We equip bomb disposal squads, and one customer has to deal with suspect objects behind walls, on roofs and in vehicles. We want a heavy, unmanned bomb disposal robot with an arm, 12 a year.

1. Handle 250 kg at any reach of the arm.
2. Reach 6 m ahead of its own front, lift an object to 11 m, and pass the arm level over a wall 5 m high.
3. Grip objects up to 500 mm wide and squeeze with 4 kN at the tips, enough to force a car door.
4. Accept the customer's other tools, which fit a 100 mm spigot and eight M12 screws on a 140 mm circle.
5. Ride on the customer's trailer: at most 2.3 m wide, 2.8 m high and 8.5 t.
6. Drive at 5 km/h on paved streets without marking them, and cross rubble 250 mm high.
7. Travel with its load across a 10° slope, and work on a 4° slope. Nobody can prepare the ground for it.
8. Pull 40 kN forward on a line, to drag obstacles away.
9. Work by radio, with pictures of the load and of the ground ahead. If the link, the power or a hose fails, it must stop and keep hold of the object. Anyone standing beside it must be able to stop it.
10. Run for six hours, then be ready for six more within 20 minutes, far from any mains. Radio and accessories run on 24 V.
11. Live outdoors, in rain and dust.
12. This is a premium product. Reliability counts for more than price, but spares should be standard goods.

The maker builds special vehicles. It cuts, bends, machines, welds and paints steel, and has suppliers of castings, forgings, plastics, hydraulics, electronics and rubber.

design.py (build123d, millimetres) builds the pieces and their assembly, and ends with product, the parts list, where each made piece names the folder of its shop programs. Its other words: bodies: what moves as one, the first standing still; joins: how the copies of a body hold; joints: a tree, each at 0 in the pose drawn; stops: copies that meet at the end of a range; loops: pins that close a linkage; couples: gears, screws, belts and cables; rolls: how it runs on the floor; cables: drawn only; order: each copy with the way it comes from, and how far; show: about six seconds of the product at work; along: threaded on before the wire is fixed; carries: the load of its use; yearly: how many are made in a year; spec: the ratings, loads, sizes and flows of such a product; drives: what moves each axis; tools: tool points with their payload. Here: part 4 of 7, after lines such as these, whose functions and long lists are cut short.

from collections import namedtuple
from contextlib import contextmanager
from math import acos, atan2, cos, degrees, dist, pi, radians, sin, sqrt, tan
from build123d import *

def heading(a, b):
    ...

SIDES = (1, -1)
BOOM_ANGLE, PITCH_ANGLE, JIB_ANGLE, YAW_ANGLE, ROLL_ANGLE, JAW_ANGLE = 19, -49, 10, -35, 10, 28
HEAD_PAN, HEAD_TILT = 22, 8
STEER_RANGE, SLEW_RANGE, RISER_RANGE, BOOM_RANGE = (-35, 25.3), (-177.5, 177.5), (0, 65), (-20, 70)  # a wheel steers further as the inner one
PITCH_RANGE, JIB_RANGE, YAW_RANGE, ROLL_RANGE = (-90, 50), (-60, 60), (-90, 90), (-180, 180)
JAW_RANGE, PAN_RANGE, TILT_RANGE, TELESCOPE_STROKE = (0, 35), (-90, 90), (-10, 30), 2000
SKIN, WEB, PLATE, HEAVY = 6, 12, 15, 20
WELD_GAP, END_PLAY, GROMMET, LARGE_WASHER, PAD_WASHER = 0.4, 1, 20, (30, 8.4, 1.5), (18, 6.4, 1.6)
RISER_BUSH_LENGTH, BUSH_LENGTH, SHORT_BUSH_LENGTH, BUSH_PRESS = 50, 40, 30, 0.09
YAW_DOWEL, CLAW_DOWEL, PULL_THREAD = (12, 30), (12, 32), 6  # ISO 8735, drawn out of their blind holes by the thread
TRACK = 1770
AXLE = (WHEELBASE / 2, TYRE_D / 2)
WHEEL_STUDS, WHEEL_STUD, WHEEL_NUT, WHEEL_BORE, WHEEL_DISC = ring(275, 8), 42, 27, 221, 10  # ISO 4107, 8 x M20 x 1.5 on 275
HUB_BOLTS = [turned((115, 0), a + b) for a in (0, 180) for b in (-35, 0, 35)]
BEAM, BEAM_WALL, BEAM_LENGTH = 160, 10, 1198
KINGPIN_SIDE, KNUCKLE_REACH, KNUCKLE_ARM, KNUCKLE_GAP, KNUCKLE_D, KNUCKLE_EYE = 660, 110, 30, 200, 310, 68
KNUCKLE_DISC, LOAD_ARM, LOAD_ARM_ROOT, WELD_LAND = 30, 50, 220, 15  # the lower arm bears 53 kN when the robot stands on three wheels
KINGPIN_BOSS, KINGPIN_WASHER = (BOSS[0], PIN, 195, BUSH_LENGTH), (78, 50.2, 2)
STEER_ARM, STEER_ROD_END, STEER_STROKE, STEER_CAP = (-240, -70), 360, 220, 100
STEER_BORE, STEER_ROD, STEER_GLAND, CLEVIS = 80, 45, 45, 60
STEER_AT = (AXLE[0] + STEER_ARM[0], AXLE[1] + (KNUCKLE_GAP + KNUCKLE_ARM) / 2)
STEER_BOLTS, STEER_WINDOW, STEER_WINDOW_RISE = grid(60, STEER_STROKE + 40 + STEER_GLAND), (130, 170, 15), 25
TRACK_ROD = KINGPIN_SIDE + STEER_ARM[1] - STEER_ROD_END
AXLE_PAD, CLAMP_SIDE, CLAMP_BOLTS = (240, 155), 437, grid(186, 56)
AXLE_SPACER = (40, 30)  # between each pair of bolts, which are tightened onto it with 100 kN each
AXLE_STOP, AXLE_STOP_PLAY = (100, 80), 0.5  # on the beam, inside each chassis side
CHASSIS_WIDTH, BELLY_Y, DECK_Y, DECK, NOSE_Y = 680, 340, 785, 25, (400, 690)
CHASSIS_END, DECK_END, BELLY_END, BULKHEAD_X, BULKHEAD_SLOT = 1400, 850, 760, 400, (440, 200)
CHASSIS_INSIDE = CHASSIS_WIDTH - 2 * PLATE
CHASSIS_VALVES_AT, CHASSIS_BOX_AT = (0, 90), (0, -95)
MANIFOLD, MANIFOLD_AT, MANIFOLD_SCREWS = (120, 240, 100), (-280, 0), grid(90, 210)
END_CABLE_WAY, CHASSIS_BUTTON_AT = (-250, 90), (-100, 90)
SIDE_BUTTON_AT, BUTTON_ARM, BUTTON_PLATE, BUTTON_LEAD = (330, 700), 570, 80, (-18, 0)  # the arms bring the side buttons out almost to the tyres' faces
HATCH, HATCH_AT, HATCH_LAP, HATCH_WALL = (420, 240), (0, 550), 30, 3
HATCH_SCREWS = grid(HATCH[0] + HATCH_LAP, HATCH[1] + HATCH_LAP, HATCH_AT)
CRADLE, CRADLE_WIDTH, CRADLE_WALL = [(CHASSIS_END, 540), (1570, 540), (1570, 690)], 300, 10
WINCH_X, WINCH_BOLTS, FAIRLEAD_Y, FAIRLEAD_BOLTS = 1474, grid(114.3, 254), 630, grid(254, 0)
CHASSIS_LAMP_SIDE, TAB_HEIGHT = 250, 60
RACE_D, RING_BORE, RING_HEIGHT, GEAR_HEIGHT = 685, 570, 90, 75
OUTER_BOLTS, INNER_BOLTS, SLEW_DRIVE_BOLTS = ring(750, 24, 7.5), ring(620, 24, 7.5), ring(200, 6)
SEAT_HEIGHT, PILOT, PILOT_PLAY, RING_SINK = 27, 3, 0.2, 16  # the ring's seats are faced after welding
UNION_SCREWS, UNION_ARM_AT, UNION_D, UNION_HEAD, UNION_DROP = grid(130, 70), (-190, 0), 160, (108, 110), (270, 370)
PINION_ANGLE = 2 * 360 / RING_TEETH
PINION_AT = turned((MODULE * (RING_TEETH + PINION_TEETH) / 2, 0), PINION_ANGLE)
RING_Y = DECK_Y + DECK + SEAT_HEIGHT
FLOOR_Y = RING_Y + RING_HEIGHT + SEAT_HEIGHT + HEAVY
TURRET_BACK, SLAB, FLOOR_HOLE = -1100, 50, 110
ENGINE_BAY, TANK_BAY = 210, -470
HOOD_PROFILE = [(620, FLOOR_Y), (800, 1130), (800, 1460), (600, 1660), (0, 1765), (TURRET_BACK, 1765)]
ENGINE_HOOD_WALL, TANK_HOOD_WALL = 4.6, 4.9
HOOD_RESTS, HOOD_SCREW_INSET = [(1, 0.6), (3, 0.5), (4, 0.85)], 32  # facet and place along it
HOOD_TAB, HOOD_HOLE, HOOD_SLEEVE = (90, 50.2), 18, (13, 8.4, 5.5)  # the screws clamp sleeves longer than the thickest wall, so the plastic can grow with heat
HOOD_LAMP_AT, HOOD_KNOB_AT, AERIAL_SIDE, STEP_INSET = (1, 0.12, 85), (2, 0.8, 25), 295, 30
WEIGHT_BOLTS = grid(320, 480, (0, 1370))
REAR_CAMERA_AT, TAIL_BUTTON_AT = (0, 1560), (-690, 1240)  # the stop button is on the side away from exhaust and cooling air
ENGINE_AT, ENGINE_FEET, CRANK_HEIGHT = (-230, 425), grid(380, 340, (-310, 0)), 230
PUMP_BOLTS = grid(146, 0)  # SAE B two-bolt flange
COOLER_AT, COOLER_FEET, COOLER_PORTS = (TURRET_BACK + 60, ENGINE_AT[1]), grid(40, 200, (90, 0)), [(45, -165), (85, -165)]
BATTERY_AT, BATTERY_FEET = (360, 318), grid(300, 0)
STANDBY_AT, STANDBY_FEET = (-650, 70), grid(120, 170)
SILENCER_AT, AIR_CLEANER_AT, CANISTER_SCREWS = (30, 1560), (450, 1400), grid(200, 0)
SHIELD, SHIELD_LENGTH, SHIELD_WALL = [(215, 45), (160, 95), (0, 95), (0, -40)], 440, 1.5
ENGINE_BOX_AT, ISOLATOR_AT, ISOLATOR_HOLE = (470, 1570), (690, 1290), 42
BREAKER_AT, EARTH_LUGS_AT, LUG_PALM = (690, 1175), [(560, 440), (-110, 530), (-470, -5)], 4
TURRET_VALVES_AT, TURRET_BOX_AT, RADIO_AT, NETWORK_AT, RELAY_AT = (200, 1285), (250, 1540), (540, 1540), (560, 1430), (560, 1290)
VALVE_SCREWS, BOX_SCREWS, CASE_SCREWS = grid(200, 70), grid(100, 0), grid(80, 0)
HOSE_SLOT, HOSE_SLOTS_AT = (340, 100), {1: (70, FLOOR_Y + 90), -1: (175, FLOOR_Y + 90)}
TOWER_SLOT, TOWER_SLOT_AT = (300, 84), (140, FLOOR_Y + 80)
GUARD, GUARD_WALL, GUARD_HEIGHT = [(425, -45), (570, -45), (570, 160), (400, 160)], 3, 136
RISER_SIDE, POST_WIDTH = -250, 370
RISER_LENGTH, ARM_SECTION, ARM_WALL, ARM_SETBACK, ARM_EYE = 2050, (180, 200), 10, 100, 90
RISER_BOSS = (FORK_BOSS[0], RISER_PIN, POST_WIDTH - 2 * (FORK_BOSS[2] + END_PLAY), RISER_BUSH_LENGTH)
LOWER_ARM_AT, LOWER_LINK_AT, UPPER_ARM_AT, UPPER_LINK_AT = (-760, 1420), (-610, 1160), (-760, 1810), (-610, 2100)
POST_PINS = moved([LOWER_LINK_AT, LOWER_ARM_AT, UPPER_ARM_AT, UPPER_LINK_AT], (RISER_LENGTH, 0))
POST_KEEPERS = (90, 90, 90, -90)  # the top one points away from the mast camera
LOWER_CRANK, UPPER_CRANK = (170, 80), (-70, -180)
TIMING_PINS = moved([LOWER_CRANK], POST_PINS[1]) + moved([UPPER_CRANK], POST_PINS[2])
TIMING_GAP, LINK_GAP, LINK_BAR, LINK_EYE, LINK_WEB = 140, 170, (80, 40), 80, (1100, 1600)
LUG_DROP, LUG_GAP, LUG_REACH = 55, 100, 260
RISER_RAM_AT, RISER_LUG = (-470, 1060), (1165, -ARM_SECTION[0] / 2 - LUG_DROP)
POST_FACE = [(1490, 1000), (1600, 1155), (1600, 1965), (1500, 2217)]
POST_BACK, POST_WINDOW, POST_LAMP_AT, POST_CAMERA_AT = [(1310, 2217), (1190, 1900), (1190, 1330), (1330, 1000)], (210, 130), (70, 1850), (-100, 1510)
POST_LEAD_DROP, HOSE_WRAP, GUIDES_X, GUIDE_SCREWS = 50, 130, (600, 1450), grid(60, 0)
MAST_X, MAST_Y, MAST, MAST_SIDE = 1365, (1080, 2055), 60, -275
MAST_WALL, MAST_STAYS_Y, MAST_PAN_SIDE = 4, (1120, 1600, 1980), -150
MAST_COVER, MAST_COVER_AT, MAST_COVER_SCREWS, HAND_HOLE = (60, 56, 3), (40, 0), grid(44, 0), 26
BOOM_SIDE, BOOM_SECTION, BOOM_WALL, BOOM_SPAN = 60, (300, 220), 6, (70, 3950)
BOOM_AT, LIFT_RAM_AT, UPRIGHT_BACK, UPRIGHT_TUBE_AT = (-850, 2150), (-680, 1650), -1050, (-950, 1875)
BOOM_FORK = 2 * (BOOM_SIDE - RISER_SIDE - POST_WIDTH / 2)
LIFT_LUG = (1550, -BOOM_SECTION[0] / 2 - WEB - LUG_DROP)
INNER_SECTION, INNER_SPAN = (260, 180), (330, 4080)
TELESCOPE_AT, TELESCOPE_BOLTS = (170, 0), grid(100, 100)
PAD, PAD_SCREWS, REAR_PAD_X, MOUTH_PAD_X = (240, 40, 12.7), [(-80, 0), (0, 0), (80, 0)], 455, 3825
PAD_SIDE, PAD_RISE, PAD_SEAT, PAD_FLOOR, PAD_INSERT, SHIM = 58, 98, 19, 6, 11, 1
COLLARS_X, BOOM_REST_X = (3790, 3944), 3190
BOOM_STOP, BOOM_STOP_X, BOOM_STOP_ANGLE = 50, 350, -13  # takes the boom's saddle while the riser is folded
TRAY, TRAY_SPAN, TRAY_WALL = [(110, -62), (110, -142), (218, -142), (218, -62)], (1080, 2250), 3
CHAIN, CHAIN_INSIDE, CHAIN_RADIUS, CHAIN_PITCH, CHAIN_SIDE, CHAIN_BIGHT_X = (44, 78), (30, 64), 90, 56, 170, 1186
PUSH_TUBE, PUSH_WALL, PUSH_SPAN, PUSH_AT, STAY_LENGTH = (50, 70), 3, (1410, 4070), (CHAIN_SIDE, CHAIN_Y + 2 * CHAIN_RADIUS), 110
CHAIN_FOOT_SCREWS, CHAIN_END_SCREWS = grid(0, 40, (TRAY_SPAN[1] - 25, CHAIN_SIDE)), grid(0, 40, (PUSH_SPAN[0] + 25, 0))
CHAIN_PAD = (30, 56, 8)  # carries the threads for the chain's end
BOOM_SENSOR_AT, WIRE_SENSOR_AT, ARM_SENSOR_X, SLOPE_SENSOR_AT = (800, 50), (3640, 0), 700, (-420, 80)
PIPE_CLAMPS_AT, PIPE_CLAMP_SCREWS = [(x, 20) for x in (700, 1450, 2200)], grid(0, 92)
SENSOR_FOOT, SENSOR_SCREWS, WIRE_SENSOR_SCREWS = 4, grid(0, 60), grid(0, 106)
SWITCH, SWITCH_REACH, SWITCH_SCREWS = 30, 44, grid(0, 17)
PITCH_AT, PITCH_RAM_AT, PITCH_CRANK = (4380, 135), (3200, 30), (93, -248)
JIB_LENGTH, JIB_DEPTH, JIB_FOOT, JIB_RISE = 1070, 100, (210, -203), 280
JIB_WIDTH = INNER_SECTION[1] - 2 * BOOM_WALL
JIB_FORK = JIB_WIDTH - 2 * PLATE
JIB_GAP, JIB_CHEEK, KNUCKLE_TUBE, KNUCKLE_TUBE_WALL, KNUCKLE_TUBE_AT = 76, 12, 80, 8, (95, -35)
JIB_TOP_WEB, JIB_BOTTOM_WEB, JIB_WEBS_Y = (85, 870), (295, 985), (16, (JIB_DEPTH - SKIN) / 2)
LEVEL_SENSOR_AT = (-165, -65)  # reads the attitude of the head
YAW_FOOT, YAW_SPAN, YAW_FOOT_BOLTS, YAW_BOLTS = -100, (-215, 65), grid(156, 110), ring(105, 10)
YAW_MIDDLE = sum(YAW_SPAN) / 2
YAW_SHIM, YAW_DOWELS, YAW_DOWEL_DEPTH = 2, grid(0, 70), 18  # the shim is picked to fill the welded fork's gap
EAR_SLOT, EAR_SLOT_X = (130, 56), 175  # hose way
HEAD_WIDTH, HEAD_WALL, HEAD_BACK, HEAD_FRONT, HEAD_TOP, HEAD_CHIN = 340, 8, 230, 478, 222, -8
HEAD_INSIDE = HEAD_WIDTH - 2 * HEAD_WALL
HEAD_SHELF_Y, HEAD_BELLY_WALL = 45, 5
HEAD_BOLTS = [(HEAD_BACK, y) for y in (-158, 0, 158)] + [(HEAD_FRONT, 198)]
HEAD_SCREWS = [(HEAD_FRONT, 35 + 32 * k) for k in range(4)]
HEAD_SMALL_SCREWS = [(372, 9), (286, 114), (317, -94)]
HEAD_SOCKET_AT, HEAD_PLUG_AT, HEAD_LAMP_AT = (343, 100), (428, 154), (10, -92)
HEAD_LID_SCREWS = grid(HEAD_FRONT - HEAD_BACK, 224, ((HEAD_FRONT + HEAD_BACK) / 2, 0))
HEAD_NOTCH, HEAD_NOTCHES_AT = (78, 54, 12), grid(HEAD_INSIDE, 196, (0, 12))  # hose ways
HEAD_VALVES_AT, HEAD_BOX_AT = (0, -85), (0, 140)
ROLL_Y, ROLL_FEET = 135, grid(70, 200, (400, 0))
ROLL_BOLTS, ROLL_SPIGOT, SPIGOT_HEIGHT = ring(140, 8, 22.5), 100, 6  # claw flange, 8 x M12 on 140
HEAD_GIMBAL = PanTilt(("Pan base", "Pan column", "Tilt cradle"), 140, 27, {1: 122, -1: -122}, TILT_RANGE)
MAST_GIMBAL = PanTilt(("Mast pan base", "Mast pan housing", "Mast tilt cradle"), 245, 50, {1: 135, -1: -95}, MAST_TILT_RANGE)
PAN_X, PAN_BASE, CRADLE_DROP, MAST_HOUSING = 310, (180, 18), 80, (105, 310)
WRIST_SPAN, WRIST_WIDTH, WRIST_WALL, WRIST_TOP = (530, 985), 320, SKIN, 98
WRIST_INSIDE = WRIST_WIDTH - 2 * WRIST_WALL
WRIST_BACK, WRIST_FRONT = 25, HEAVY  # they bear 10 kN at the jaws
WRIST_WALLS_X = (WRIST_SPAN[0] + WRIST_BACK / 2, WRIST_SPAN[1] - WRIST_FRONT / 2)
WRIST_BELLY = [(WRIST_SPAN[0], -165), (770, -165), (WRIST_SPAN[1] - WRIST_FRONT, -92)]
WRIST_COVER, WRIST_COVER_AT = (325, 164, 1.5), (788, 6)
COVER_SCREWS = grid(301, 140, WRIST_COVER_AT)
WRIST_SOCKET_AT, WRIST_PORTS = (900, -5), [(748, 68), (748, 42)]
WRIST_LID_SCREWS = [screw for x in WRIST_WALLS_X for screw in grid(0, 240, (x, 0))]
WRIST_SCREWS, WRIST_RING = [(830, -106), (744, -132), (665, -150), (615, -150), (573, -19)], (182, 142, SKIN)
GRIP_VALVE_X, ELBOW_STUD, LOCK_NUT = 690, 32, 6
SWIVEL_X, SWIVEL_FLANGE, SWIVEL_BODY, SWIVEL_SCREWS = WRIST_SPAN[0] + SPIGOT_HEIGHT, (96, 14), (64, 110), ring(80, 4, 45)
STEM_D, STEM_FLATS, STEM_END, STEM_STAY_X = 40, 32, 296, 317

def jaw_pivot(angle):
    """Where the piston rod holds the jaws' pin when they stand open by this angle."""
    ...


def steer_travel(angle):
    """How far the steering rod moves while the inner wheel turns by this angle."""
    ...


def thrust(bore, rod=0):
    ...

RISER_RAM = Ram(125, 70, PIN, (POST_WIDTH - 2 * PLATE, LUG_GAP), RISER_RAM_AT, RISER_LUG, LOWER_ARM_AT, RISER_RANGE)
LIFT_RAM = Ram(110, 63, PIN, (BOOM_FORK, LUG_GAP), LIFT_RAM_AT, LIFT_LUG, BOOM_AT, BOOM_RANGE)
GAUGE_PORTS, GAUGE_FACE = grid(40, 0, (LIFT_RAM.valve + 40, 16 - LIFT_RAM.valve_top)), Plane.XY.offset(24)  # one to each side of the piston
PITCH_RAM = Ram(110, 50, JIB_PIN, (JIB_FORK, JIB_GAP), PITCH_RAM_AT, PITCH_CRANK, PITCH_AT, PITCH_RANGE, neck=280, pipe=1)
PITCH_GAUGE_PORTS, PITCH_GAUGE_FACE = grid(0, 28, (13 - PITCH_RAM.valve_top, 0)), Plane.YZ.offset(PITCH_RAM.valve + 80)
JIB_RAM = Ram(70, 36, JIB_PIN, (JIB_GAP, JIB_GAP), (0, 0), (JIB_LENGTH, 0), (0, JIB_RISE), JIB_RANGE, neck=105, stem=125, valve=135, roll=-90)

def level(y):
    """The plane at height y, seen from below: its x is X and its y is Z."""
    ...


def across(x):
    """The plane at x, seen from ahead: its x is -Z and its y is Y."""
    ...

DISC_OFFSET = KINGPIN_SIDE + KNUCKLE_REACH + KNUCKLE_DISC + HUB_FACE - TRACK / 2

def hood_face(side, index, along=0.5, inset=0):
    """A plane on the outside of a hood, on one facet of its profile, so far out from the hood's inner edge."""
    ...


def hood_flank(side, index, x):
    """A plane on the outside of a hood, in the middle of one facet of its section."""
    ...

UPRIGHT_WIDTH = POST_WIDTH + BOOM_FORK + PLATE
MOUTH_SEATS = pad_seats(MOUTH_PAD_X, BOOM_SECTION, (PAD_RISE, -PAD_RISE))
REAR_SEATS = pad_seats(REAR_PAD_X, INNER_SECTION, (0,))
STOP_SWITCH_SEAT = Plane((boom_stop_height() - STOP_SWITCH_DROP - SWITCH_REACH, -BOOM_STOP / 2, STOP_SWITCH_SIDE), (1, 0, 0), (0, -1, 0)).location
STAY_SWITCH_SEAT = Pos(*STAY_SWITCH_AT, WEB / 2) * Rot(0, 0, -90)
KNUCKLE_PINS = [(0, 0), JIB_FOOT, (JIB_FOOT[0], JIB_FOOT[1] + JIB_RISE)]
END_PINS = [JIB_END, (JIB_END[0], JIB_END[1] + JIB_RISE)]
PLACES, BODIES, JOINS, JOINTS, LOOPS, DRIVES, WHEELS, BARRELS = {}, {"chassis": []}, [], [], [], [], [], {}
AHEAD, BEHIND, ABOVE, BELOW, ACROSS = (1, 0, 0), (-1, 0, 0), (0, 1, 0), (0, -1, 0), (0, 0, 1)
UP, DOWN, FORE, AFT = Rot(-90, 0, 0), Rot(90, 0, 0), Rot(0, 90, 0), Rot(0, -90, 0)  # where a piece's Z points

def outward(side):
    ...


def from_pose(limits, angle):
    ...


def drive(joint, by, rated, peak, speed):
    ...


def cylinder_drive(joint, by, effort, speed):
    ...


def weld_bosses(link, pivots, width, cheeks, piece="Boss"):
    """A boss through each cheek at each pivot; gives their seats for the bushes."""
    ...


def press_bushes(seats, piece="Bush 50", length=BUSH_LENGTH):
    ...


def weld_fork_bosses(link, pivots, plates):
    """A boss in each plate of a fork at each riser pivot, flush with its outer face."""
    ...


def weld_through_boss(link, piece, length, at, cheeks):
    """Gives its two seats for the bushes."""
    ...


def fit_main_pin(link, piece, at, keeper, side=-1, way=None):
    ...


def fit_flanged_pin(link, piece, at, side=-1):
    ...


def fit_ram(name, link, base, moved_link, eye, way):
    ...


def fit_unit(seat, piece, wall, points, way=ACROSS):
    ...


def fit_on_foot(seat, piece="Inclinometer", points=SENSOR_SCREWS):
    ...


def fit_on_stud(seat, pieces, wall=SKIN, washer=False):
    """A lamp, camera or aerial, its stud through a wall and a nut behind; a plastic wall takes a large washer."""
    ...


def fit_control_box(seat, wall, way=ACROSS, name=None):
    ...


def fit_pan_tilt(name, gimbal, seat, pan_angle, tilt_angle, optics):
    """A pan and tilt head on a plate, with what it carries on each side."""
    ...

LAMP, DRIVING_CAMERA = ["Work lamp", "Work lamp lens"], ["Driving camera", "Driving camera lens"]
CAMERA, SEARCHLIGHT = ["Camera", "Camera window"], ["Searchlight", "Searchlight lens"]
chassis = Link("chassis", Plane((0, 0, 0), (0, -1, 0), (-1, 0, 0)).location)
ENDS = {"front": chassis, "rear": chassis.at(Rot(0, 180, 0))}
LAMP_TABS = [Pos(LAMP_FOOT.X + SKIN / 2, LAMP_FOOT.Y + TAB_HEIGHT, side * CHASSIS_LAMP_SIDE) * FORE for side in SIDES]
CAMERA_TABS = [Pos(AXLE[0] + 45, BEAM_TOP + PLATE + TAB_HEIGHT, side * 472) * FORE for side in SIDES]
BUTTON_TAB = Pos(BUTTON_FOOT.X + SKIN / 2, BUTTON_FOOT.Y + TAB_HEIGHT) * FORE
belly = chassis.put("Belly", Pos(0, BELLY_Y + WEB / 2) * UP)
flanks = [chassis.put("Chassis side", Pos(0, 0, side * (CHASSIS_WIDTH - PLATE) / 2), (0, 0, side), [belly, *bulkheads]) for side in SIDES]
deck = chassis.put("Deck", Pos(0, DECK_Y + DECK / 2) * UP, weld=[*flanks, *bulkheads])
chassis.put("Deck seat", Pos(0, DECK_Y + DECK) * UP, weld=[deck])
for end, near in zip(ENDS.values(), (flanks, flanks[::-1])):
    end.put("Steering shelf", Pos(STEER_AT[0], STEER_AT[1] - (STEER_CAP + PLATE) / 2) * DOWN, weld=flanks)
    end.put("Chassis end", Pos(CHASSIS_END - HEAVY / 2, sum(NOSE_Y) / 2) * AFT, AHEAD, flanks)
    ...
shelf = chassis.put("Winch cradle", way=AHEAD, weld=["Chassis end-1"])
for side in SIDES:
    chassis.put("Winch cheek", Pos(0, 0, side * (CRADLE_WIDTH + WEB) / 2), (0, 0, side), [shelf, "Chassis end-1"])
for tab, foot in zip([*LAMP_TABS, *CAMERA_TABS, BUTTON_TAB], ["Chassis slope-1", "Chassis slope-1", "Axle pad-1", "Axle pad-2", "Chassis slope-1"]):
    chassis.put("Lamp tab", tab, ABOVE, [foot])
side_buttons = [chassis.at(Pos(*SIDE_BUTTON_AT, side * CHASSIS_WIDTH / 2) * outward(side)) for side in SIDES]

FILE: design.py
for seat, flank in zip(side_buttons, flanks):
    button_arm = seat.put("Button arm", Pos(0, 0, BUTTON_ARM / 2) * AFT, ACROSS, [flank])
    seat.put("Button plate", Pos(0, 0, BUTTON_ARM + PLATE / 2), weld=[button_arm])
chassis_valves, chassis_box = (chassis.at(Pos(0, BELLY_Y + WEB) * UP * Pos(*at)) for at in (CHASSIS_VALVES_AT, CHASSIS_BOX_AT))
fit_unit(chassis_valves, "Valve block", WEB, VALVE_SCREWS, [(0, 0, 160), (0, 500, 0)])
fit_control_box(chassis_box, WEB, [(0, 0, 160), (0, -500, 0)])
for end in ENDS.values():
    end.put("Bulkhead trim", Pos(BULKHEAD_X, (DECK_Y + BELLY_Y + WEB) / 2) * AFT)
    for side in SIDES:
        end.at(Pos(*STEER_AT) * Pos(0, STEER_WINDOW_RISE, side * (CHASSIS_WIDTH - PLATE) / 2) * Rot(0, 90 - 90 * side, 0)).put("Window trim")
manifold = chassis.at(Pos(0, BELLY_Y + WEB) * UP * Pos(*MANIFOLD_AT))
fit_unit(manifold, "Traction manifold", WEB, MANIFOLD_SCREWS, [(0, 0, 150), (-MANIFOLD_AT[0], 0, 0), (0, 550, 0)])
for end in ENDS.values():
    end.put("Chassis hatch", Pos(0, 0, (CHASSIS_WIDTH + HATCH_WALL) / 2))
    end.screws("Button screw M8x16", Pos(0, 0, CHASSIS_WIDTH / 2 + HATCH_WALL), HATCH_SCREWS)
stern = ENDS["rear"].at(Pos(CHASSIS_END, sum(NOSE_Y) / 2) * AFT)
stern.put("Stop button", Pos(*CHASSIS_BUTTON_AT) * outward(-1))
front_button = chassis.at(BUTTON_TAB * Pos(0, 0, SKIN / 2))
fit_on_stud(front_button, ["Stop button"])
for seat in side_buttons:
    seat.put("Stop button", Pos(0, 0, BUTTON_ARM + PLATE))

# Axles, steering and wheels
KNUCKLES, STEER_LEVER = {}, degrees(steer_travel(0.5 - STEER_RANGE[0]) - steer_travel(-0.5 - STEER_RANGE[0])) / 1000
for name, end in ENDS.items():
    axle = end.at(Pos(*AXLE))
    with axle.bench(f"{name} axle", BELOW):
        beam, seats = axle.put("Axle beam", AFT), []
        for side in SIDES:
            yoke = axle.at(Pos(0, 0, side * KINGPIN_SIDE) * Rot(90 * side, 0, 0))
            cheeks = [yoke.put("Axle yoke", Pos(0, 0, up * (BEAM + PLATE) / 2), (0, 0, up), [beam]) for up in SIDES]
            axle.put("Axle cap", Pos(0, 0, side * (BEAM_LENGTH + PLATE) / 2), (0, 0, side), [beam, *cheeks])
            seats += weld_through_boss(yoke, "Kingpin boss", KINGPIN_BOSS[2], (0, 0), cheeks)
            axle.put("Axle stop", Pos(0, (BEAM + PLATE) / 2, side * ((CHASSIS_INSIDE - AXLE_STOP[1]) / 2 - AXLE_STOP_PLAY)) * UP, weld=[beam])
            for fore in SIDES:
                axle.put("Axle spacer", Pos(fore * (BEAM + AXLE_SPACER[0]) / 2, 0, side * CLAMP_SIDE) * Rot(0, 0, 90), (fore, 0, 0), [beam])
        press_bushes(seats)
    for side in SIDES:
        under = Pos(0, -BEAM / 2 - HEAVY, side * CLAMP_SIDE) * DOWN
        axle.screws("Bolt M20x220", Pos(0, BEAM / 2 + PLATE, side * CLAMP_SIDE) * UP, CLAMP_BOLTS)
        axle.put("Axle clamp", under * Pos(0, 0, -HEAVY / 2))
        axle.screws("Nut M20", under, CLAMP_BOLTS)
    rack = end.at(Pos(*STEER_AT), f"{name} steering rod")
    steering_ram = end.step([end.copy("Steering barrel", Pos(*STEER_AT) * AFT), rack.copy("Steering rod", AFT)], ACROSS)
    end.screws("Bolt M12x30", Pos(STEER_AT[0], STEER_AT[1] - STEER_CAP / 2 - PLATE) * DOWN, STEER_BOLTS)
    for side in SIDES:
        corner = f"{name} {'right' if (side > 0) == (name == 'front') else 'left'}"
        knuckle = KNUCKLES[name, side] = axle.at(Pos(0, 0, side * KINGPIN_SIDE), f"{corner} knuckle")
        knuckle.joint(f"{name} steering" if side > 0 else f"{corner} kingpin", chassis, ABOVE, STEER_RANGE if side > 0 else None)
        flange = knuckle.at(outward(side) * Pos(0, 0, KNUCKLE_REACH + KNUCKLE_DISC))
        wheel = axle.at(Pos(0, 0, side * TRACK / 2), f"{corner} wheel")
        rolling = wheel.at(Rot(0, 0 if name == "front" else 180, 0)).joint(f"{corner} wheel", knuckle, (0, 0, -1))
        tie = rack.at(Pos(0, 0, side * STEER_ROD_END) * UP * Rot(0, 0, -90 * side), f"{corner} track rod")
        if side > 0:
            rack.joint(rack.body, chassis, kind="slide")
        tie.joint(tie.body, rack).loop(knuckle, (TRACK_ROD, 0))
        tie.put("Track rod", way=AHEAD)
        with knuckle.bench(f"{corner} knuckle", (0, 0, side)):
            disc = knuckle.put("Knuckle disc", Pos(0, 0, side * (KNUCKLE_REACH + KNUCKLE_DISC / 2)))
            upper, lower = (knuckle.at(Pos(0, up * (KNUCKLE_GAP + thick) / 2) * Rot(90 * side, 0, 0)) for up, thick in zip(SIDES, (KNUCKLE_ARM, LOAD_ARM)))
            lower.put("Knuckle arm", way=BELOW, weld=[disc])
            arm = upper.put("Steering arm", way=BELOW, weld=[disc])
            upper.put("Bush 20", Pos(*STEER_ARM, -SHORT_BUSH_LENGTH / 2), press=[arm])
            motor = flange.step([flange.copy("Wheel motor"), flange.at(Location(), wheel.body).copy("Wheel hub")], ACROSS)
            flange.screws("Cap screw M16x50", Pos(0, 0, -KNUCKLE_DISC) * outward(-1), HUB_BOLTS)
        for up, face in zip(SIDES, (DOWN, UP)):
            knuckle.put("Kingpin washer", Pos(0, up * KNUCKLE_GAP / 2) * face, AHEAD, travel=200)
        fit_main_pin(knuckle.at(Pos(0, (KNUCKLE_ARM - LOAD_ARM) / 2) * UP), "Kingpin", (0, 0), 180, 1)
        clevises = [(0, 0), (TRACK_ROD, 0)]
        tie.step([tie.copy("Shoulder screw", Pos(*at, CLEVIS / 2) * outward(-1)) for at in clevises], (0, 0, -1))
        tie.screws("Nut M16", Pos(0, 0, CLEVIS / 2), clevises)
        _, tyre = wheel.step([wheel.copy("Rim", outward(side)), rolling.copy("Tyre")], (0, 0, side))
        wheel.screws("Wheel nut", outward(side) * Pos(0, 0, DISC_OFFSET + WHEEL_DISC), WHEEL_STUDS)
        drive(wheel.body, motor, 3500, 4400, 212)
        WHEELS.append([wheel.body, tyre])
    cylinder_drive(f"{name} steering", steering_ram, thrust(STEER_BORE, STEER_ROD) * STEER_LEVER, 15)

# Winch, lamps and driving cameras
cradle = Pos(WINCH_X, CRADLE[0][1])
chassis.put("Winch", cradle * Pos(0, CRADLE_WALL) * UP)
chassis.screws("Cap screw M10x25", cradle * DOWN, WINCH_BOLTS)
fairlead = chassis.at(Pos(CRADLE[1][0], FAIRLEAD_Y) * FORE)
fairlead.step([fairlead.copy("Fairlead"), fairlead.copy("Hook", Pos(-55, -8, 74))], ACROSS)

fairlead.screws("Cap screw M10x16", Pos(0, 0, 6), FAIRLEAD_BOLTS)
for lamp_tab, camera_tab in zip(LAMP_TABS, CAMERA_TABS):
    fit_on_stud(chassis.at(lamp_tab * Pos(0, 0, SKIN / 2)), LAMP)
    fit_on_stud(chassis.at(camera_tab * Pos(0, 0, SKIN / 2)), DRIVING_CAMERA)

# Slew ring, turret and counterweight
turret = chassis.at(Location(), "turret")
turret.at(Pos(0, RING_Y + RING_HEIGHT / 2)).joint("slew", chassis, ABOVE, SLEW_RANGE)
riser_foot = turret.at(Pos(0, 0, RISER_SIDE))
race, under_floor = Pos(0, RING_Y) * UP, Pos(0, FLOOR_Y - HEAVY)
chassis.step([chassis.copy("Slew gear ring", race), turret.copy("Slew inner ring", race)], ABOVE)
chassis.screws("Cap screw M16x110", race * Pos(0, 0, GEAR_HEIGHT - RING_SINK), OUTER_BOLTS)
chassis.step([chassis.copy("Union barrel", under_floor * UP), turret.copy("Union spindle", under_floor * UP)], ABOVE, 400)
chassis.screws("Cap screw M12x35", Pos(0, DECK_Y + DECK + PLATE) * UP, [UNION_ARM_AT])
HOODS, STRIKES = {1: ("Engine", ENGINE_BAY, ENGINE_HOOD_WALL), -1: ("Tank", TANK_BAY, TANK_HOOD_WALL)}, {}
with turret.bench("turret frame", ABOVE):
    floor = turret.put("Turret floor", Pos(0, FLOOR_Y - HEAVY / 2) * DOWN)
    turret.put("Turret seat", under_floor * DOWN, weld=[floor])
    turret.put("Pinion guard", Pos(0, FLOOR_Y - HEAVY - GUARD_HEIGHT / 2) * DOWN, weld=[floor])
    back = turret.put("Turret back", Pos(TURRET_BACK - PLATE / 2, 0) * AFT, ABOVE, [floor])
    towers = [riser_foot.put("Tower", Pos(0, 0, side * (POST_WIDTH - PLATE) / 2), ABOVE, [floor, back]) for side in SIDES]
    weld_fork_bosses(riser_foot, [LOWER_LINK_AT, LOWER_ARM_AT], towers)
    boom_stop = riser_foot.at(Pos(BOOM_STOP_X, FLOOR_Y, (POST_WIDTH + BOOM_STOP) / 2) * Rot(0, 0, 90))
    boom_stop.put("Boom stop", way=AHEAD, weld=[floor, towers[0]])
    for side, (bay, rim, wall) in HOODS.items():
        bay_wall = turret.put(f"{bay} bay wall", Pos(0, 0, rim + side * SKIN / 2), ABOVE, [floor, back])
        for rest in HOOD_RESTS:
            turret.put("Hood tab", hood_face(side, *rest, HOOD_SCREW_INSET).offset(-wall - WEB / 2).location, (0, 0, side), [bay_wall])
        STRIKES[side] = turret.put("Hood tab", hood_flank(side, 1, TURRET_BACK + HOOD_TAB[1] / 2).offset(-wall - WEB / 2).location, AHEAD, [back])
for side, (_, rim, _) in HOODS.items():
    turret.put("Edge trim", Pos(*HOSE_SLOTS_AT[side], rim + side * SKIN / 2), (0, 0, side))
    riser_foot.put("Tower trim", Pos(*TOWER_SLOT_AT, side * (POST_WIDTH - PLATE) / 2), (0, 0, -side))
turret.screws("Cap screw M16x80", Pos(0, FLOOR_Y) * UP, INNER_BOLTS)
turret.screws("Cap screw M10x35", Pos(0, FLOOR_Y) * UP, UNION_SCREWS)


def on_floor(at):
    return turret.at(Pos(at[0], FLOOR_Y, at[1]))


slew_drive = on_floor(PINION_AT).at(UP)
pinion = slew_drive.at(Rot(0, 0, -PINION_ANGLE), "slew pinion").joint("slew pinion", turret)
drive("slew", slew_drive.step([slew_drive.copy("Slew drive"), pinion.copy("Slew pinion")], ACROSS), 8000, 11000, 4)
slew_drive.screws("Cap screw M12x35", Pos(0, 0, 20), SLEW_DRIVE_BOLTS)
boom_switch = boom_stop.at(STOP_SWITCH_SEAT)
fit_on_foot(boom_switch, "Stow switch", SWITCH_SCREWS)
weight = turret.at(Pos(TURRET_BACK - PLATE, 0) * AFT)
for k, piece in enumerate(("slab", "slab", "step", "tail")):
    weight.put(f"Counterweight {piece}", Pos(0, 0, (k + 0.5) * SLAB))
tail = weight.at(Pos(0, 0, 4 * SLAB))
tail.screws("Bolt M24x240", Location(), WEIGHT_BOLTS)
turret.screws("Nut M24", Pos(TURRET_BACK, 0) * FORE, WEIGHT_BOLTS)
tail.unit(DRIVING_CAMERA, Pos(*REAR_CAMERA_AT))
tail.put("Stop button", Pos(*TAIL_BUTTON_AT))
aerial = weight.at(Pos(AERIAL_SIDE, HOOD_PROFILE[-1][1] - STEP_INSET, 2.5 * SLAB) * UP)
aerial.put("Aerial")

# Engine bay and tank bay
slope_sensor = on_floor(SLOPE_SENSOR_AT).at(UP * Rot(0, 0, 180))
fit_on_foot(slope_sensor)
battery_earth, engine_earth, standby_earth = (on_floor(at).at(UP * Rot(0, 0, angle)) for at, angle in zip(EARTH_LUGS_AT, (-90, 0, 0)))
for seat in (battery_earth, engine_earth, standby_earth):
    seat.put("Earth lug")
    seat.put("Cap screw M10x16", Pos(0, 0, LUG_PALM))
engine, cooler, battery, standby = (on_floor(at) for at in (ENGINE_AT, COOLER_AT, BATTERY_AT, STANDBY_AT))
for seat, piece, feet, aside in ((cooler, "Cooler", COOLER_FEET, 60), (battery, "Battery", BATTERY_FEET, 60), (standby, "Emergency pump", STANDBY_FEET, 20)):
    seat.put(piece, way=[(0, 0, aside), (0, 900, 0)])
    seat.screws("Cap screw M8x20", Pos(0, 6) * UP, feet)
engine.put("Engine", way=[(35, 0, 0), (0, 900, 0)])
engine.screws("Cap screw M12x35", Pos(0, 20) * UP, ENGINE_FEET)
pumps = engine.at(Pos(0, CRANK_HEIGHT) * FORE)
pumps.put("Pumps")
pumps.screws("Cap screw M12x35", Pos(0, 0, 20), PUMP_BOLTS)


def on_engine_wall(at):
    return turret.at(Pos(*at, ENGINE_BAY + SKIN))


shield, air_cleaner, engine_box, isolator = (on_engine_wall(at) for at in (SILENCER_AT, AIR_CLEANER_AT, ENGINE_BOX_AT, ISOLATOR_AT))
silencer = shield.at(Pos(0, 0, SHIELD_WALL))
shield.put("Heat shield", AFT, ACROSS)
silencer.put("Silencer", way=[(0, -40, 0), (0, 0, 300)])
shield.screws("Cap screw M8x20", Pos(0, 0, -SKIN) * outward(-1), CANISTER_SCREWS)
fit_unit(air_cleaner, "Air cleaner", SKIN, CANISTER_SCREWS)
fit_control_box(engine_box, SKIN, name="engine")
fit_unit(isolator, "Isolator", SKIN, CASE_SCREWS)
breaker = on_engine_wall(BREAKER_AT)
fit_unit(breaker, "Winch breaker", SKIN, CASE_SCREWS)


def on_tank_wall(at):
    return turret.at(Pos(*at, TANK_BAY - SKIN) * Rot(0, 180, 0))


turret_valves, turret_box, radio, network, relay = (on_tank_wall(at) for at in (TURRET_VALVES_AT, TURRET_BOX_AT, RADIO_AT, NETWORK_AT, RELAY_AT))
fit_unit(turret_valves, "Valve block", SKIN, VALVE_SCREWS)
fit_control_box(turret_box, SKIN)
fit_unit(radio, "Radio", SKIN, CASE_SCREWS)
fit_unit(network, "Network switch", SKIN, CASE_SCREWS)
fit_unit(relay, "Safety relay", SKIN, CASE_SCREWS)

# Riser
RISER_FORK = POST_WIDTH - 2 * PLATE
lower_arm = riser_foot.at(Pos(*LOWER_ARM_AT), "lower arm").joint("riser", turret, ACROSS, RISER_RANGE)
lower_link = riser_foot.at(Pos(*LOWER_LINK_AT), "lower link").joint("lower link", turret)
post, upright = riser_foot.at(Location(), "post"), riser_foot.at(Location(), "upright")
upper_arm, upper_link = riser_foot.at(Pos(*UPPER_ARM_AT), "upper arm"), riser_foot.at(Pos(*UPPER_LINK_AT), "upper link")
timing = riser_foot.at(Pos(*TIMING_PINS[0]) * Rot(0, 0, heading(*TIMING_PINS)), "timing link").joint("timing link", lower_arm)
post.at(Pos(*POST_PINS[1])).joint("post", lower_arm)
upper_arm.at(Pos(RISER_LENGTH, 0)).joint("upper arm", post)
upper_link.at(Pos(RISER_LENGTH, 0)).joint("upper link", post)
upright.at(Pos(*UPPER_ARM_AT)).joint("upright", upper_arm)
lower_link.loop(post, (RISER_LENGTH, 0))
timing.loop(upper_arm, (dist(*TIMING_PINS), 0))
upper_link.loop(upright, (0, 0))


def weld_cheeks(link, piece, at, gap, thickness, to):
    """Two plates with this gap between them."""
    return [link.put(piece, Pos(*at, side * (gap + thickness) / 2), (0, 0, side), to) for side in SIDES]


def build_riser_link(link, way):
    with link.bench(link.body, way):
        web = link.put("Link web", Pos(sum(LINK_WEB) / 2, 0) * UP)
        bars = weld_cheeks(link, "Link bar", (0, 0), LINK_GAP, LINK_BAR[1], [web])
        seats = [seat for x in (0, RISER_LENGTH) for seat in weld_through_boss(link, "Riser boss", RISER_BOSS[2], (x, 0), bars)]
        press_bushes(seats, "Bush 70", RISER_BUSH_LENGTH)


def build_riser_arm(arm, crank):
    with arm.bench(arm.body, ABOVE):
        tube, seats = arm.put("Riser tube"), []
        for piece, at in (("Arm cheek", (0, 0)), (crank, (RISER_LENGTH, 0))):
            seats += weld_through_boss(arm, "Riser boss", RISER_BOSS[2], at, weld_cheeks(arm, piece, at, ARM_SECTION[1], PLATE, [tube]))
        if arm is lower_arm:
            weld_cheeks(arm, "Ram lug", RISER_LUG, LUG_GAP, PLATE, [tube])
        press_bushes(seats, "Bush 70", RISER_BUSH_LENGTH)
        fit_on_foot(arm.at(Pos(ARM_SENSOR_X, ARM_SECTION[0] / 2) * UP))
        for x in GUIDES_X:
            guide = arm.at(Pos(x, 0, -ARM_SECTION[1] / 2) * outward(-1))
            guide.put("Hose guide")
            guide.screws("Cap screw M8x16", Pos(0, 0, 5), GUIDE_SCREWS)


cylinder_drive("riser", fit_ram("riser", riser_foot, RISER_RAM_AT, lower_arm, RISER_LUG, ABOVE), RISER_RAM.torque(0), 3)
fit_main_pin(riser_foot, "Ram pin", RISER_RAM_AT, 180)
build_riser_link(lower_link, ABOVE)
fit_main_pin(riser_foot, "Riser pin", LOWER_LINK_AT, 180)
build_riser_arm(lower_arm, "Lower crank")
fit_main_pin(riser_foot, "Riser pin", LOWER_ARM_AT, 180)
fit_main_pin(lower_arm, "Lug pin", RISER_LUG, 0, 1, [(0, 0, 135), (550, 0, 0), (0, 0, 900)])
with timing.bench("timing link", AHEAD):
    web = timing.put("Timing web", Pos(dist(*TIMING_PINS) / 2, 0) * UP)
    cheeks = weld_cheeks(timing, "Timing plate", (0, 0), TIMING_GAP, PLATE, [web])
    press_bushes(weld_bosses(timing, [(0, 0), (dist(*TIMING_PINS), 0)], ARM_SECTION[1], cheeks))
fit_main_pin(lower_arm.at(Pos(RISER_LENGTH, 0)), "Timing pin", LOWER_CRANK, 180, 1)
build_riser_arm(upper_arm, "Upper crank")
fit_main_pin(upper_arm.at(Pos(RISER_LENGTH, 0)), "Timing pin", UPPER_CRANK, 135, 1)
with post.bench("post", AHEAD):
    face = post.put("Post face")
    cheeks = weld_cheeks(post, "Post side", (0, 0), RISER_FORK, PLATE, [face])
    post.put("Post visor", Pos(0, 0, -POST_CAMERA_AT[0]), AHEAD, [face])
    weld_fork_bosses(post, POST_PINS, cheeks)
    stay_side = (MAST_SIDE + (MAST - POST_WIDTH) / 2) / 2
    stays = [post.put("Mast stay", Pos(MAST_X - 15, y, stay_side) * AFT, (0, 0, -1), cheeks[1:]) for y in MAST_STAYS_Y]
    mast = post.put("Mast", Pos(MAST_X, MAST_Y[0], MAST_SIDE) * Rot(0, 0, 90), (0, 0, -1), stays)
    post.put("Mast shelf", Pos(MAST_X, MAST_Y[1] + SKIN / 2, MAST_SIDE) * DOWN, ABOVE, [mast])
    post_front = post.at(across(POST_FACE[2][0]).location)
    fit_on_stud(post_front.at(Pos(*POST_LAMP_AT)), LAMP)
    fit_on_stud(post_front.at(Pos(*POST_CAMERA_AT)), DRIVING_CAMERA)
    post_front.screws("Grommet", Pos(0, -POST_LEAD_DROP), [POST_LAMP_AT, POST_CAMERA_AT])
    post.put("Grommet", Pos(MAST_X, MAST_Y[1] + SKIN, MAST_SIDE) * UP)
    mast_foot = post.at(Pos(MAST_X, MAST_Y[0], MAST_SIDE) * Rot(0, 0, 90) * level(-MAST / 2).location * Pos(*MAST_COVER_AT))
    mast_foot.put("Mast cover")
    mast_foot.screws("Cap screw M4x12", Pos(0, 0, MAST_COVER[2]), MAST_COVER_SCREWS)
for at, keeper in zip(POST_PINS[:3], POST_KEEPERS):
    fit_main_pin(post, "Riser pin", at, keeper)
build_riser_link(upper_link, BEHIND)
fit_main_pin(post, "Riser pin", POST_PINS[3], POST_KEEPERS[3])
mast_top = post.at(Pos(MAST_X, MAST_Y[1] + SKIN, MAST_SIDE + MAST_PAN_SIDE))
mast_pan, mast_tilt = fit_pan_tilt("mast camera", MAST_GIMBAL, mast_top, 0, 0, {1: CAMERA, -1: ["Thermal camera"]})

# Upright with the lift cylinder
boom_foot = upright.at(Pos(0, 0, BOOM_SIDE - RISER_SIDE))
boom = boom_foot.at(Pos(*BOOM_AT) * Rot(0, 0, BOOM_ANGLE), "boom").joint("boom lift", upright, ACROSS, from_pose(BOOM_RANGE, BOOM_ANGLE))
JOINTS[-1]["after"] = {"riser": 5}  # with the riser folded, the boom comes down on its stop, clear of the engine bay
with upright.bench("upright", [(5, 0, 0), (0, 260, 0), (-30, 0, 0), (0, 700, 0)]):
    plates = [upright.put("Upright middle", Pos(0, 0, (POST_WIDTH - PLATE) / 2))]
    for fork, gap, side, spacer, piece in ((upright, RISER_FORK, -1, "Upright tube", "Upright riser side"), (boom_foot, BOOM_FORK, 1, "Boom fork tube", "Upright boom side")):
        tube = fork.put(spacer, Pos(*UPRIGHT_TUBE_AT) * FORE, (0, 0, side), plates[:1])
        plates.append(fork.put(piece, Pos(0, 0, side * (gap + PLATE) / 2), (0, 0, side), [tube]))
    weld_fork_bosses(upright, [UPPER_ARM_AT, UPPER_LINK_AT], plates)
    upright.put("Upright back", Pos(UPRIGHT_BACK - PLATE / 2, 1990, (UPRIGHT_WIDTH - POST_WIDTH) / 2) * FORE, BEHIND, plates)
    cylinder_drive("boom lift", fit_ram("lift", boom_foot, LIFT_RAM_AT, boom, LIFT_LUG, AHEAD), LIFT_RAM.torque(0), 3)
    fit_main_pin(boom_foot, "Boom pin", LIFT_RAM_AT, -90)
    BARRELS["lift"].screws("Pressure sensor", GAUGE_FACE.location, GAUGE_PORTS, [(0, 0, 15), (0, -100, 0)])
for at in (UPPER_ARM_AT, UPPER_LINK_AT):
    fit_main_pin(upright, "Riser pin", at, 180)

# Telescopic boom
inner = boom.at(Location(), "inner boom").joint("telescope", boom, AHEAD, (0, TELESCOPE_STROKE), "slide")
knuckle = inner.at(Pos(*PITCH_AT) * Rot(0, 0, PITCH_ANGLE), "jib knuckle").joint("head pitch", inner, ACROSS, from_pose(PITCH_RANGE, PITCH_ANGLE))
with boom.bench("boom", ABOVE):
    tube = boom.put("Outer boom")
    seats = weld_bosses(boom, [(0, 0)], BOOM_FORK, weld_cheeks(boom, "Boom cheek", (0, 0), BOOM_SECTION[1], WEB, [tube]))
    for x in COLLARS_X:
        boom.put("Boom collar", Pos(x, 0) * FORE, weld=[tube], travel=200)
    saddle = boom.put("Boom saddle", Pos(LIFT_LUG[0], -(BOOM_SECTION[0] + WEB) / 2) * DOWN, weld=[tube])
    weld_cheeks(boom, "Ram lug", LIFT_LUG, LUG_GAP, PLATE, [saddle])
    boom_flank = boom.at(Pos(0, 0, -BOOM_SECTION[1] / 2))
    ribs = [boom_flank.put("Boom rest", Pos(BOOM_REST_X + 45 * side, 0) * FORE, (0, 0, -1), [tube]) for side in SIDES]
    boom_flank.put("Boom rest foot", Pos(BOOM_REST_X, -125 - WEB / 2, -195 / 2) * DOWN, weld=ribs)
    boom.put("Hose tray", Pos(sum(TRAY_SPAN) / 2, 0) * AFT, ACROSS, [tube])
    press_bushes(seats)
    for at in PIPE_CLAMPS_AT:
        fit_on_foot(boom.at(Pos(*at, BOOM_SECTION[1] / 2)), "Pipe clamp", PIPE_CLAMP_SCREWS)
    with inner.bench("inner boom", AHEAD, BOOM_SPAN[1]):
        tube = inner.put("Inner boom")
        inner.put("Inner boom end", Pos(INNER_SPAN[0] - WEB / 2, 0) * AFT, weld=[tube])
        for side in SIDES:
            cheek = inner.put("Nose cheek", Pos(0, 0, side * (JIB_WIDTH - PLATE) / 2), AHEAD, [tube], travel=900)
            inner.put("Nose doubler", Pos(0, 0, side * (JIB_WIDTH + BOOM_WALL) / 2), (0, 0, side), [tube, cheek])
        stay_x, stay_side = PUSH_SPAN[1] - STAY_LENGTH / 2, (PUSH_AT[0] + (INNER_SECTION[1] - PUSH_TUBE[1]) / 2) / 2
        stays = [inner.put("Push tube stay", Pos(stay_x, y, side * stay_side) * AFT * UP, (0, 0, side), [tube])
                 for side, y in ((1, PUSH_AT[1] - 13), (1, PUSH_AT[1] + 7), (-1, WIRE_SENSOR_AT[1]))]
        push_tube = inner.at(Pos(0, PUSH_AT[1], PUSH_AT[0]))
        push_tube.put("Chain pad", Pos(0, (PUSH_TUBE[0] + CHAIN_PAD[2]) / 2) * UP, weld=[push_tube.put("Push tube", weld=stays[:2])])
        telescope_switch = inner.at(Pos(stay_x, WIRE_SENSOR_AT[1], -stay_side) * AFT * UP * STAY_SWITCH_SEAT)
        fit_on_foot(telescope_switch, "Stow switch", SWITCH_SCREWS)
        cylinder_drive("telescope", inner.step([inner.copy("Telescope barrel"), boom.copy("Telescope rod")], BEHIND, TELESCOPE_STROKE + 100)[::-1], thrust(63), 150)
        inner.screws("Cap screw M12x30", Pos(INNER_SPAN[0] - WEB - PLATE, 0) * AFT, TELESCOPE_BOLTS)
        with inner.bench("pitch cylinder", AHEAD, 1250):
            cylinder_drive("head pitch", fit_ram("pitch", inner, PITCH_RAM_AT, knuckle, PITCH_CRANK, AHEAD), min(PITCH_RAM.torque(end, pulling=True) for end in PITCH_RANGE), 8)
            BARRELS["pitch"].screws("Pressure sensor", PITCH_GAUGE_FACE.location, PITCH_GAUGE_PORTS, [(0, 0, 15), (-100, 0, 0)])
        fit_flanged_pin(inner, "Nose pin", PITCH_RAM_AT)
        for seat in REAR_SEATS:
            inner.put("Pad shim", seat)
            inner.put("Rear pad", seat * Pos(0, 0, SHIM))
            inner.screws("Washer 6", seat * Pos(0, 0, SHIM + PAD_FLOOR), PAD_SCREWS)
            inner.screws("Button screw M6x16", seat * Pos(0, 0, SHIM + PAD_FLOOR + PAD_WASHER[2]), PAD_SCREWS)
    fit_flanged_pin(boom, "Telescope pin", TELESCOPE_AT, 1)
    boom.step([boom.copy("Drag chain", Pos(0, 0, CHAIN_SIDE)), push_tube.copy("Drag chain end")], [(-50, 0, 0), (0, 90, 0), (0, 0, 200)])
    boom.screws("Cap screw M6x10", Pos(0, TRAY[1][1]) * DOWN, CHAIN_FOOT_SCREWS)
    push_tube.screws("Button screw M6x12", Pos(0, PUSH_TUBE[0] / 2 + CHAIN_PAD[2] + SKIN) * UP, CHAIN_END_SCREWS)
    for k, seat in enumerate(MOUTH_SEATS, 1):
        between_cheeks = [(0, -seat.position.Z / 4, 0), (PAD[0] + 20, 0, 0), (0, 0, -200)]
        way = between_cheeks if k <= 2 else AHEAD
        with boom.at(seat * Pos(0, 0, -BOOM_WALL - SHIM) * outward(-1)).bench(f"mouth pad {k}", way, PAD[0] + 20) as pad:
            pad_name = pad.put("Mouth pad")
            for at in PAD_SCREWS:
                pad.put("Pad insert", Pos(*at), press=[pad_name])
        pad.put("Pad shim", Pos(0, 0, -SHIM), way, travel=PAD[0] + 20)
        boom.screws("Cap screw M8x16", seat, PAD_SCREWS)
    fit_on_foot(boom_flank.at(Pos(*BOOM_SENSOR_AT) * outward(-1)))
    fit_on_foot(boom_flank.at(Pos(*WIRE_SENSOR_AT) * outward(-1)), "Length sensor", WIRE_SENSOR_SCREWS)
fit_main_pin(boom_foot, "Boom pin", BOOM_AT, 180, 1)
fit_main_pin(boom, "Lug pin", LIFT_LUG, 0)

# Jib
with knuckle.bench("jib knuckle", AHEAD):
    cheeks = weld_cheeks(knuckle, "Jib knuckle", (0, 0), JIB_GAP, JIB_CHEEK, [knuckle.put("Jib knuckle tube", Pos(*KNUCKLE_TUBE_AT) * FORE)])
    press_bushes(weld_bosses(knuckle, KNUCKLE_PINS, JIB_FORK, cheeks, "Jib boss"), "Bush 40", SHORT_BUSH_LENGTH)
fit_flanged_pin(inner, "Nose pin", PITCH_AT)
fit_flanged_pin(knuckle, "Crank pin", PITCH_CRANK)
jib = knuckle.at(Pos(*KNUCKLE_PINS[2]) * Rot(0, 0, JIB_ANGLE), "jib").joint("jib", knuckle, ACROSS, from_pose(JIB_RANGE, JIB_ANGLE))
jib_link = knuckle.at(Pos(*JIB_FOOT) * Rot(0, 0, JIB_ANGLE), "jib link").joint("jib link", knuckle)
jib_end = jib.at(Pos(JIB_LENGTH, 0) * Rot(0, 0, -JIB_ANGLE), "jib end").joint("jib end", jib).at(Pos(*END_PINS[1]).inverse())
jib_link.loop(jib_end, (JIB_LENGTH, 0))
cylinder_drive("jib", fit_ram("jib", knuckle, JIB_FOOT, jib, (JIB_LENGTH, 0), AHEAD), min(map(JIB_RAM.torque, JIB_RANGE)), 8)
with jib_end.bench("jib end", AHEAD):
    face = jib_end.put("Jib end face", Pos(YAW_FOOT - PLATE / 2, YAW_MIDDLE) * FORE)
    cheeks = weld_cheeks(jib_end, "Jib end cheek", (0, 0), JIB_GAP, JIB_CHEEK, [face])
    press_bushes(weld_bosses(jib_end, END_PINS, JIB_FORK, cheeks, "Jib boss"), "Bush 40", SHORT_BUSH_LENGTH)
    level_sensor = jib_end.at(Pos(*LEVEL_SENSOR_AT, JIB_GAP / 2 + JIB_CHEEK))
    fit_on_foot(level_sensor)
    head = jib_end.at(Rot(0, YAW_ANGLE, 0), "head").joint("head yaw", jib_end, ABOVE, from_pose(YAW_RANGE, YAW_ANGLE))
    drive("head yaw", jib_end.step([jib_end.copy("Yaw actuator", Pos(0, YAW_MIDDLE)), head.copy("Yaw shaft", Pos(0, YAW_MIDDLE))], AHEAD), 5900, 6500, 10)
    jib_end.screws("Cap screw M16x40", Pos(YAW_FOOT - PLATE, YAW_MIDDLE) * AFT, YAW_FOOT_BOLTS)
for link, piece, span, up in ((jib_link, "Jib bottom web", JIB_BOTTOM_WEB, -1), (jib, "Jib top web", JIB_TOP_WEB, 1)):
    with link.bench(link.body, (0, up, 0)):
        bars = weld_cheeks(link, "Jib bar", (0, 0), JIB_FORK, PLATE, [link.put(piece, Pos(sum(span) / 2, up * JIB_WEBS_Y[0]) * UP)])
        link.put(piece, Pos(sum(span) / 2, up * JIB_WEBS_Y[1]) * UP, (0, up, 0), bars)
    for at in ((0, 0), (JIB_LENGTH, 0)):
        fit_flanged_pin(link, "Jib pin", at)
jib_sensor = jib.at(Pos(sum(JIB_TOP_WEB) / 2, JIB_DEPTH / 2) * UP)
fit_on_foot(jib_sensor)

# Head
head_valves, head_box = (head.at(Pos(HEAD_BACK + HEAVY / 2, 0) * FORE * Pos(*at)) for at in (HEAD_VALVES_AT, HEAD_BOX_AT))
head_lamp = Pos(HEAD_LAMP_AT[0], YAW_SPAN[1] + PLATE + TAB_HEIGHT, HEAD_LAMP_AT[1]) * Rot(0, -YAW_ANGLE, 0) * FORE
EAR_FACES = [Pos(0, YAW_SPAN[1] + PLATE) * UP, Pos(0, YAW_SPAN[0] - YAW_SHIM - PLATE) * DOWN]
with head.bench("head", AHEAD):
    back = head.put("Head back", Pos(HEAD_BACK, 0) * FORE)
    ears = [head.put("Head ear", face * Pos(0, 0, -PLATE / 2), BEHIND, [back]) for face in EAR_FACES]
    shelf = head.put("Head shelf", Pos(0, HEAD_SHELF_Y - PLATE / 2) * UP, AHEAD, [back])
    head.put("Head front", Pos(HEAD_FRONT, 0) * FORE, weld=[shelf])
    head.put("Swivel stay", Pos(STEM_STAY_X, 0) * FORE, ABOVE, [shelf])
    head.put("Head belly", way=BELOW, weld=[back, shelf])
    head.put("Lamp tab", head_lamp, ABOVE, ears[:1])
    head.put("Ear trim", EAR_FACES[0] * Pos(EAR_SLOT_X, 0, -PLATE / 2) * Rot(0, 0, 90))
    for x, y in HEAD_NOTCHES_AT:
        head.at(Pos(HEAD_BACK, 0) * FORE * Pos(x, y) * Rot(0, 0, 180 * (x > 0))).put("Notch trim", way=BEHIND)
    fit_unit(head_valves, "Valve block", HEAVY, VALVE_SCREWS, AHEAD)
    fit_control_box(head_box, HEAVY, ABOVE)
head.put("Yaw shim", Pos(0, YAW_SPAN[0]) * DOWN, ACROSS, travel=200)
for face, ear in zip(EAR_FACES, ears):
    for at in YAW_DOWELS:
        head.put("Yaw dowel", face * Pos(*at, -YAW_DOWEL[1]), press=[ear])
    head.screws("Bolt M12x30", face, YAW_BOLTS)
fit_on_stud(head.at(head_lamp * Pos(0, 0, SKIN / 2)), LAMP)
wrist = head.at(Pos(0, ROLL_Y) * Rot(ROLL_ANGLE, 0, 0), "wrist")
wrist.at(Pos(WRIST_SPAN[0], 0)).joint("claw roll", head, AHEAD, from_pose(ROLL_RANGE, ROLL_ANGLE))
drive("claw roll", head.step([head.copy("Roll actuator", Pos(0, ROLL_Y)), wrist.copy("Roll shaft")], ABOVE), 1500, 1700, 20)
head.screws("Cap screw M12x35", Pos(0, HEAD_SHELF_Y + 20) * UP, ROLL_FEET)
stem = head.at(Pos(0, ROLL_Y))
head.step([stem.copy("Swivel stem"), wrist.copy("Swivel barrel")], AHEAD, 300)
wrist.screws("Cap screw M6x25", Pos(SWIVEL_X + SWIVEL_FLANGE[1], 0) * FORE, SWIVEL_SCREWS)


def flank_of(link, side, width):
    """The outer face on one side of a link, and a function that brings the link's points onto it."""
    return link.at(outward(side) * Pos(0, 0, width / 2)), lambda points: [(x, side * y) for x, y in points]


for side in SIDES:
    head.put("Head side", Pos(0, 0, side * (HEAD_WIDTH - HEAD_WALL) / 2), (0, 0, side))
    face, seen = flank_of(head, side, HEAD_WIDTH)
    face.screws("Washer 12", Location(), seen(HEAD_BOLTS))
    face.screws("Bolt M12x30", Pos(0, 0, 3), seen(HEAD_BOLTS))
    face.screws("Cap screw M8x20", Location(), seen(HEAD_SCREWS))
    face.screws("Button screw M6x8", Location(), seen(HEAD_SMALL_SCREWS))  # the hose clips behind them are left out
    face.screws("Tool socket", Location(), seen([HEAD_SOCKET_AT]))
    face.screws("Breather", Location(), seen([HEAD_PLUG_AT]))
    face, seen = flank_of(head, -side, -HEAD_INSIDE)
    face.screws("Nut M12", Location(), seen([HEAD_SOCKET_AT, HEAD_PLUG_AT]), [(0, 0, 16), (0, -side * 160, 0)])
head.put("Head lid", Pos(0, HEAD_TOP + SKIN / 2) * UP)
head.screws("Button screw M8x16", Pos(0, HEAD_TOP + SKIN) * UP, HEAD_LID_SCREWS)

head_pan, head_tilt = fit_pan_tilt("head camera", HEAD_GIMBAL, head.at(Pos(PAN_X, HEAD_TOP + SKIN)), HEAD_PAN, HEAD_TILT, {-1: CAMERA, 1: SEARCHLIGHT})

# Wrist
with wrist.bench("wrist", AHEAD):
    belly = wrist.put("Wrist belly")
    walls = [wrist.put("Wrist back", Pos(WRIST_WALLS_X[0], 0) * FORE, ABOVE, [belly]), wrist.put("Wrist front", Pos(WRIST_WALLS_X[1], 0) * FORE, weld=[belly])]
    weld_cheeks(wrist, "Wrist side", (0, 0), WRIST_INSIDE, WRIST_WALL, [belly, *walls])
    wrist.put("Wrist ring", Pos(WRIST_SPAN[1], 0) * FORE, weld=walls[1:])
wrist.screws("Cap screw M12x45", Pos(WRIST_SPAN[0] + WRIST_BACK, 0) * FORE, ROLL_BOLTS, [(0, 0, 160), (0, 220, 0)])
grip_valve = wrist.at(Pos(GRIP_VALVE_X, WRIST_BELLY[0][1] + WRIST_WALL) * UP)
fit_unit(grip_valve, "Grip valve", WRIST_WALL, CASE_SCREWS, [(0, 0, 30), (40, 0, 0), (0, 0, 260)])
for side in SIDES:
    face, seen = flank_of(wrist, side, WRIST_WIDTH)
    face.screws("Button screw M6x8", Location(), seen(WRIST_SCREWS))  # the hose clips behind them are left out
    wrist.put("Wrist cover", Pos(0, 0, side * (WRIST_WIDTH + WRIST_COVER[2]) / 2), (0, 0, side))
    face, seen = flank_of(wrist, side, WRIST_WIDTH + 2 * WRIST_COVER[2])
    face.screws("Button screw M6x8", Location(), seen(COVER_SCREWS))
    face.screws("Tool socket", Location(), seen([WRIST_SOCKET_AT]))
    face.screws("Hose elbow", Location(), seen(WRIST_PORTS))
    face, seen = flank_of(wrist, -side, -WRIST_INSIDE)
    face.screws("Nut M12", Location(), seen([WRIST_SOCKET_AT]), [(0, 0, 16), (0, -side * 160, 0)])
    face.screws("Lock nut", Location(), seen(WRIST_PORTS), [(0, 0, ELBOW_STUD), (0, -side * 160, 0)])
wrist.put("Wrist lid", Pos(0, WRIST_TOP - WRIST_WALL / 2) * UP)
wrist.screws("Button screw M6x16", Pos(0, WRIST_TOP) * UP, WRIST_LID_SCREWS)

# Claw: the rod pushes the jaws' pin ahead while the links hold their ears back
claw_rod = wrist.at(Pos(jaw_pivot(JAW_ANGLE), 0), "claw rod").joint("claw rod", wrist, AHEAD, kind="slide")
JAW_LEVER = degrees(jaw_pivot(1) - jaw_pivot(0)) / 1000
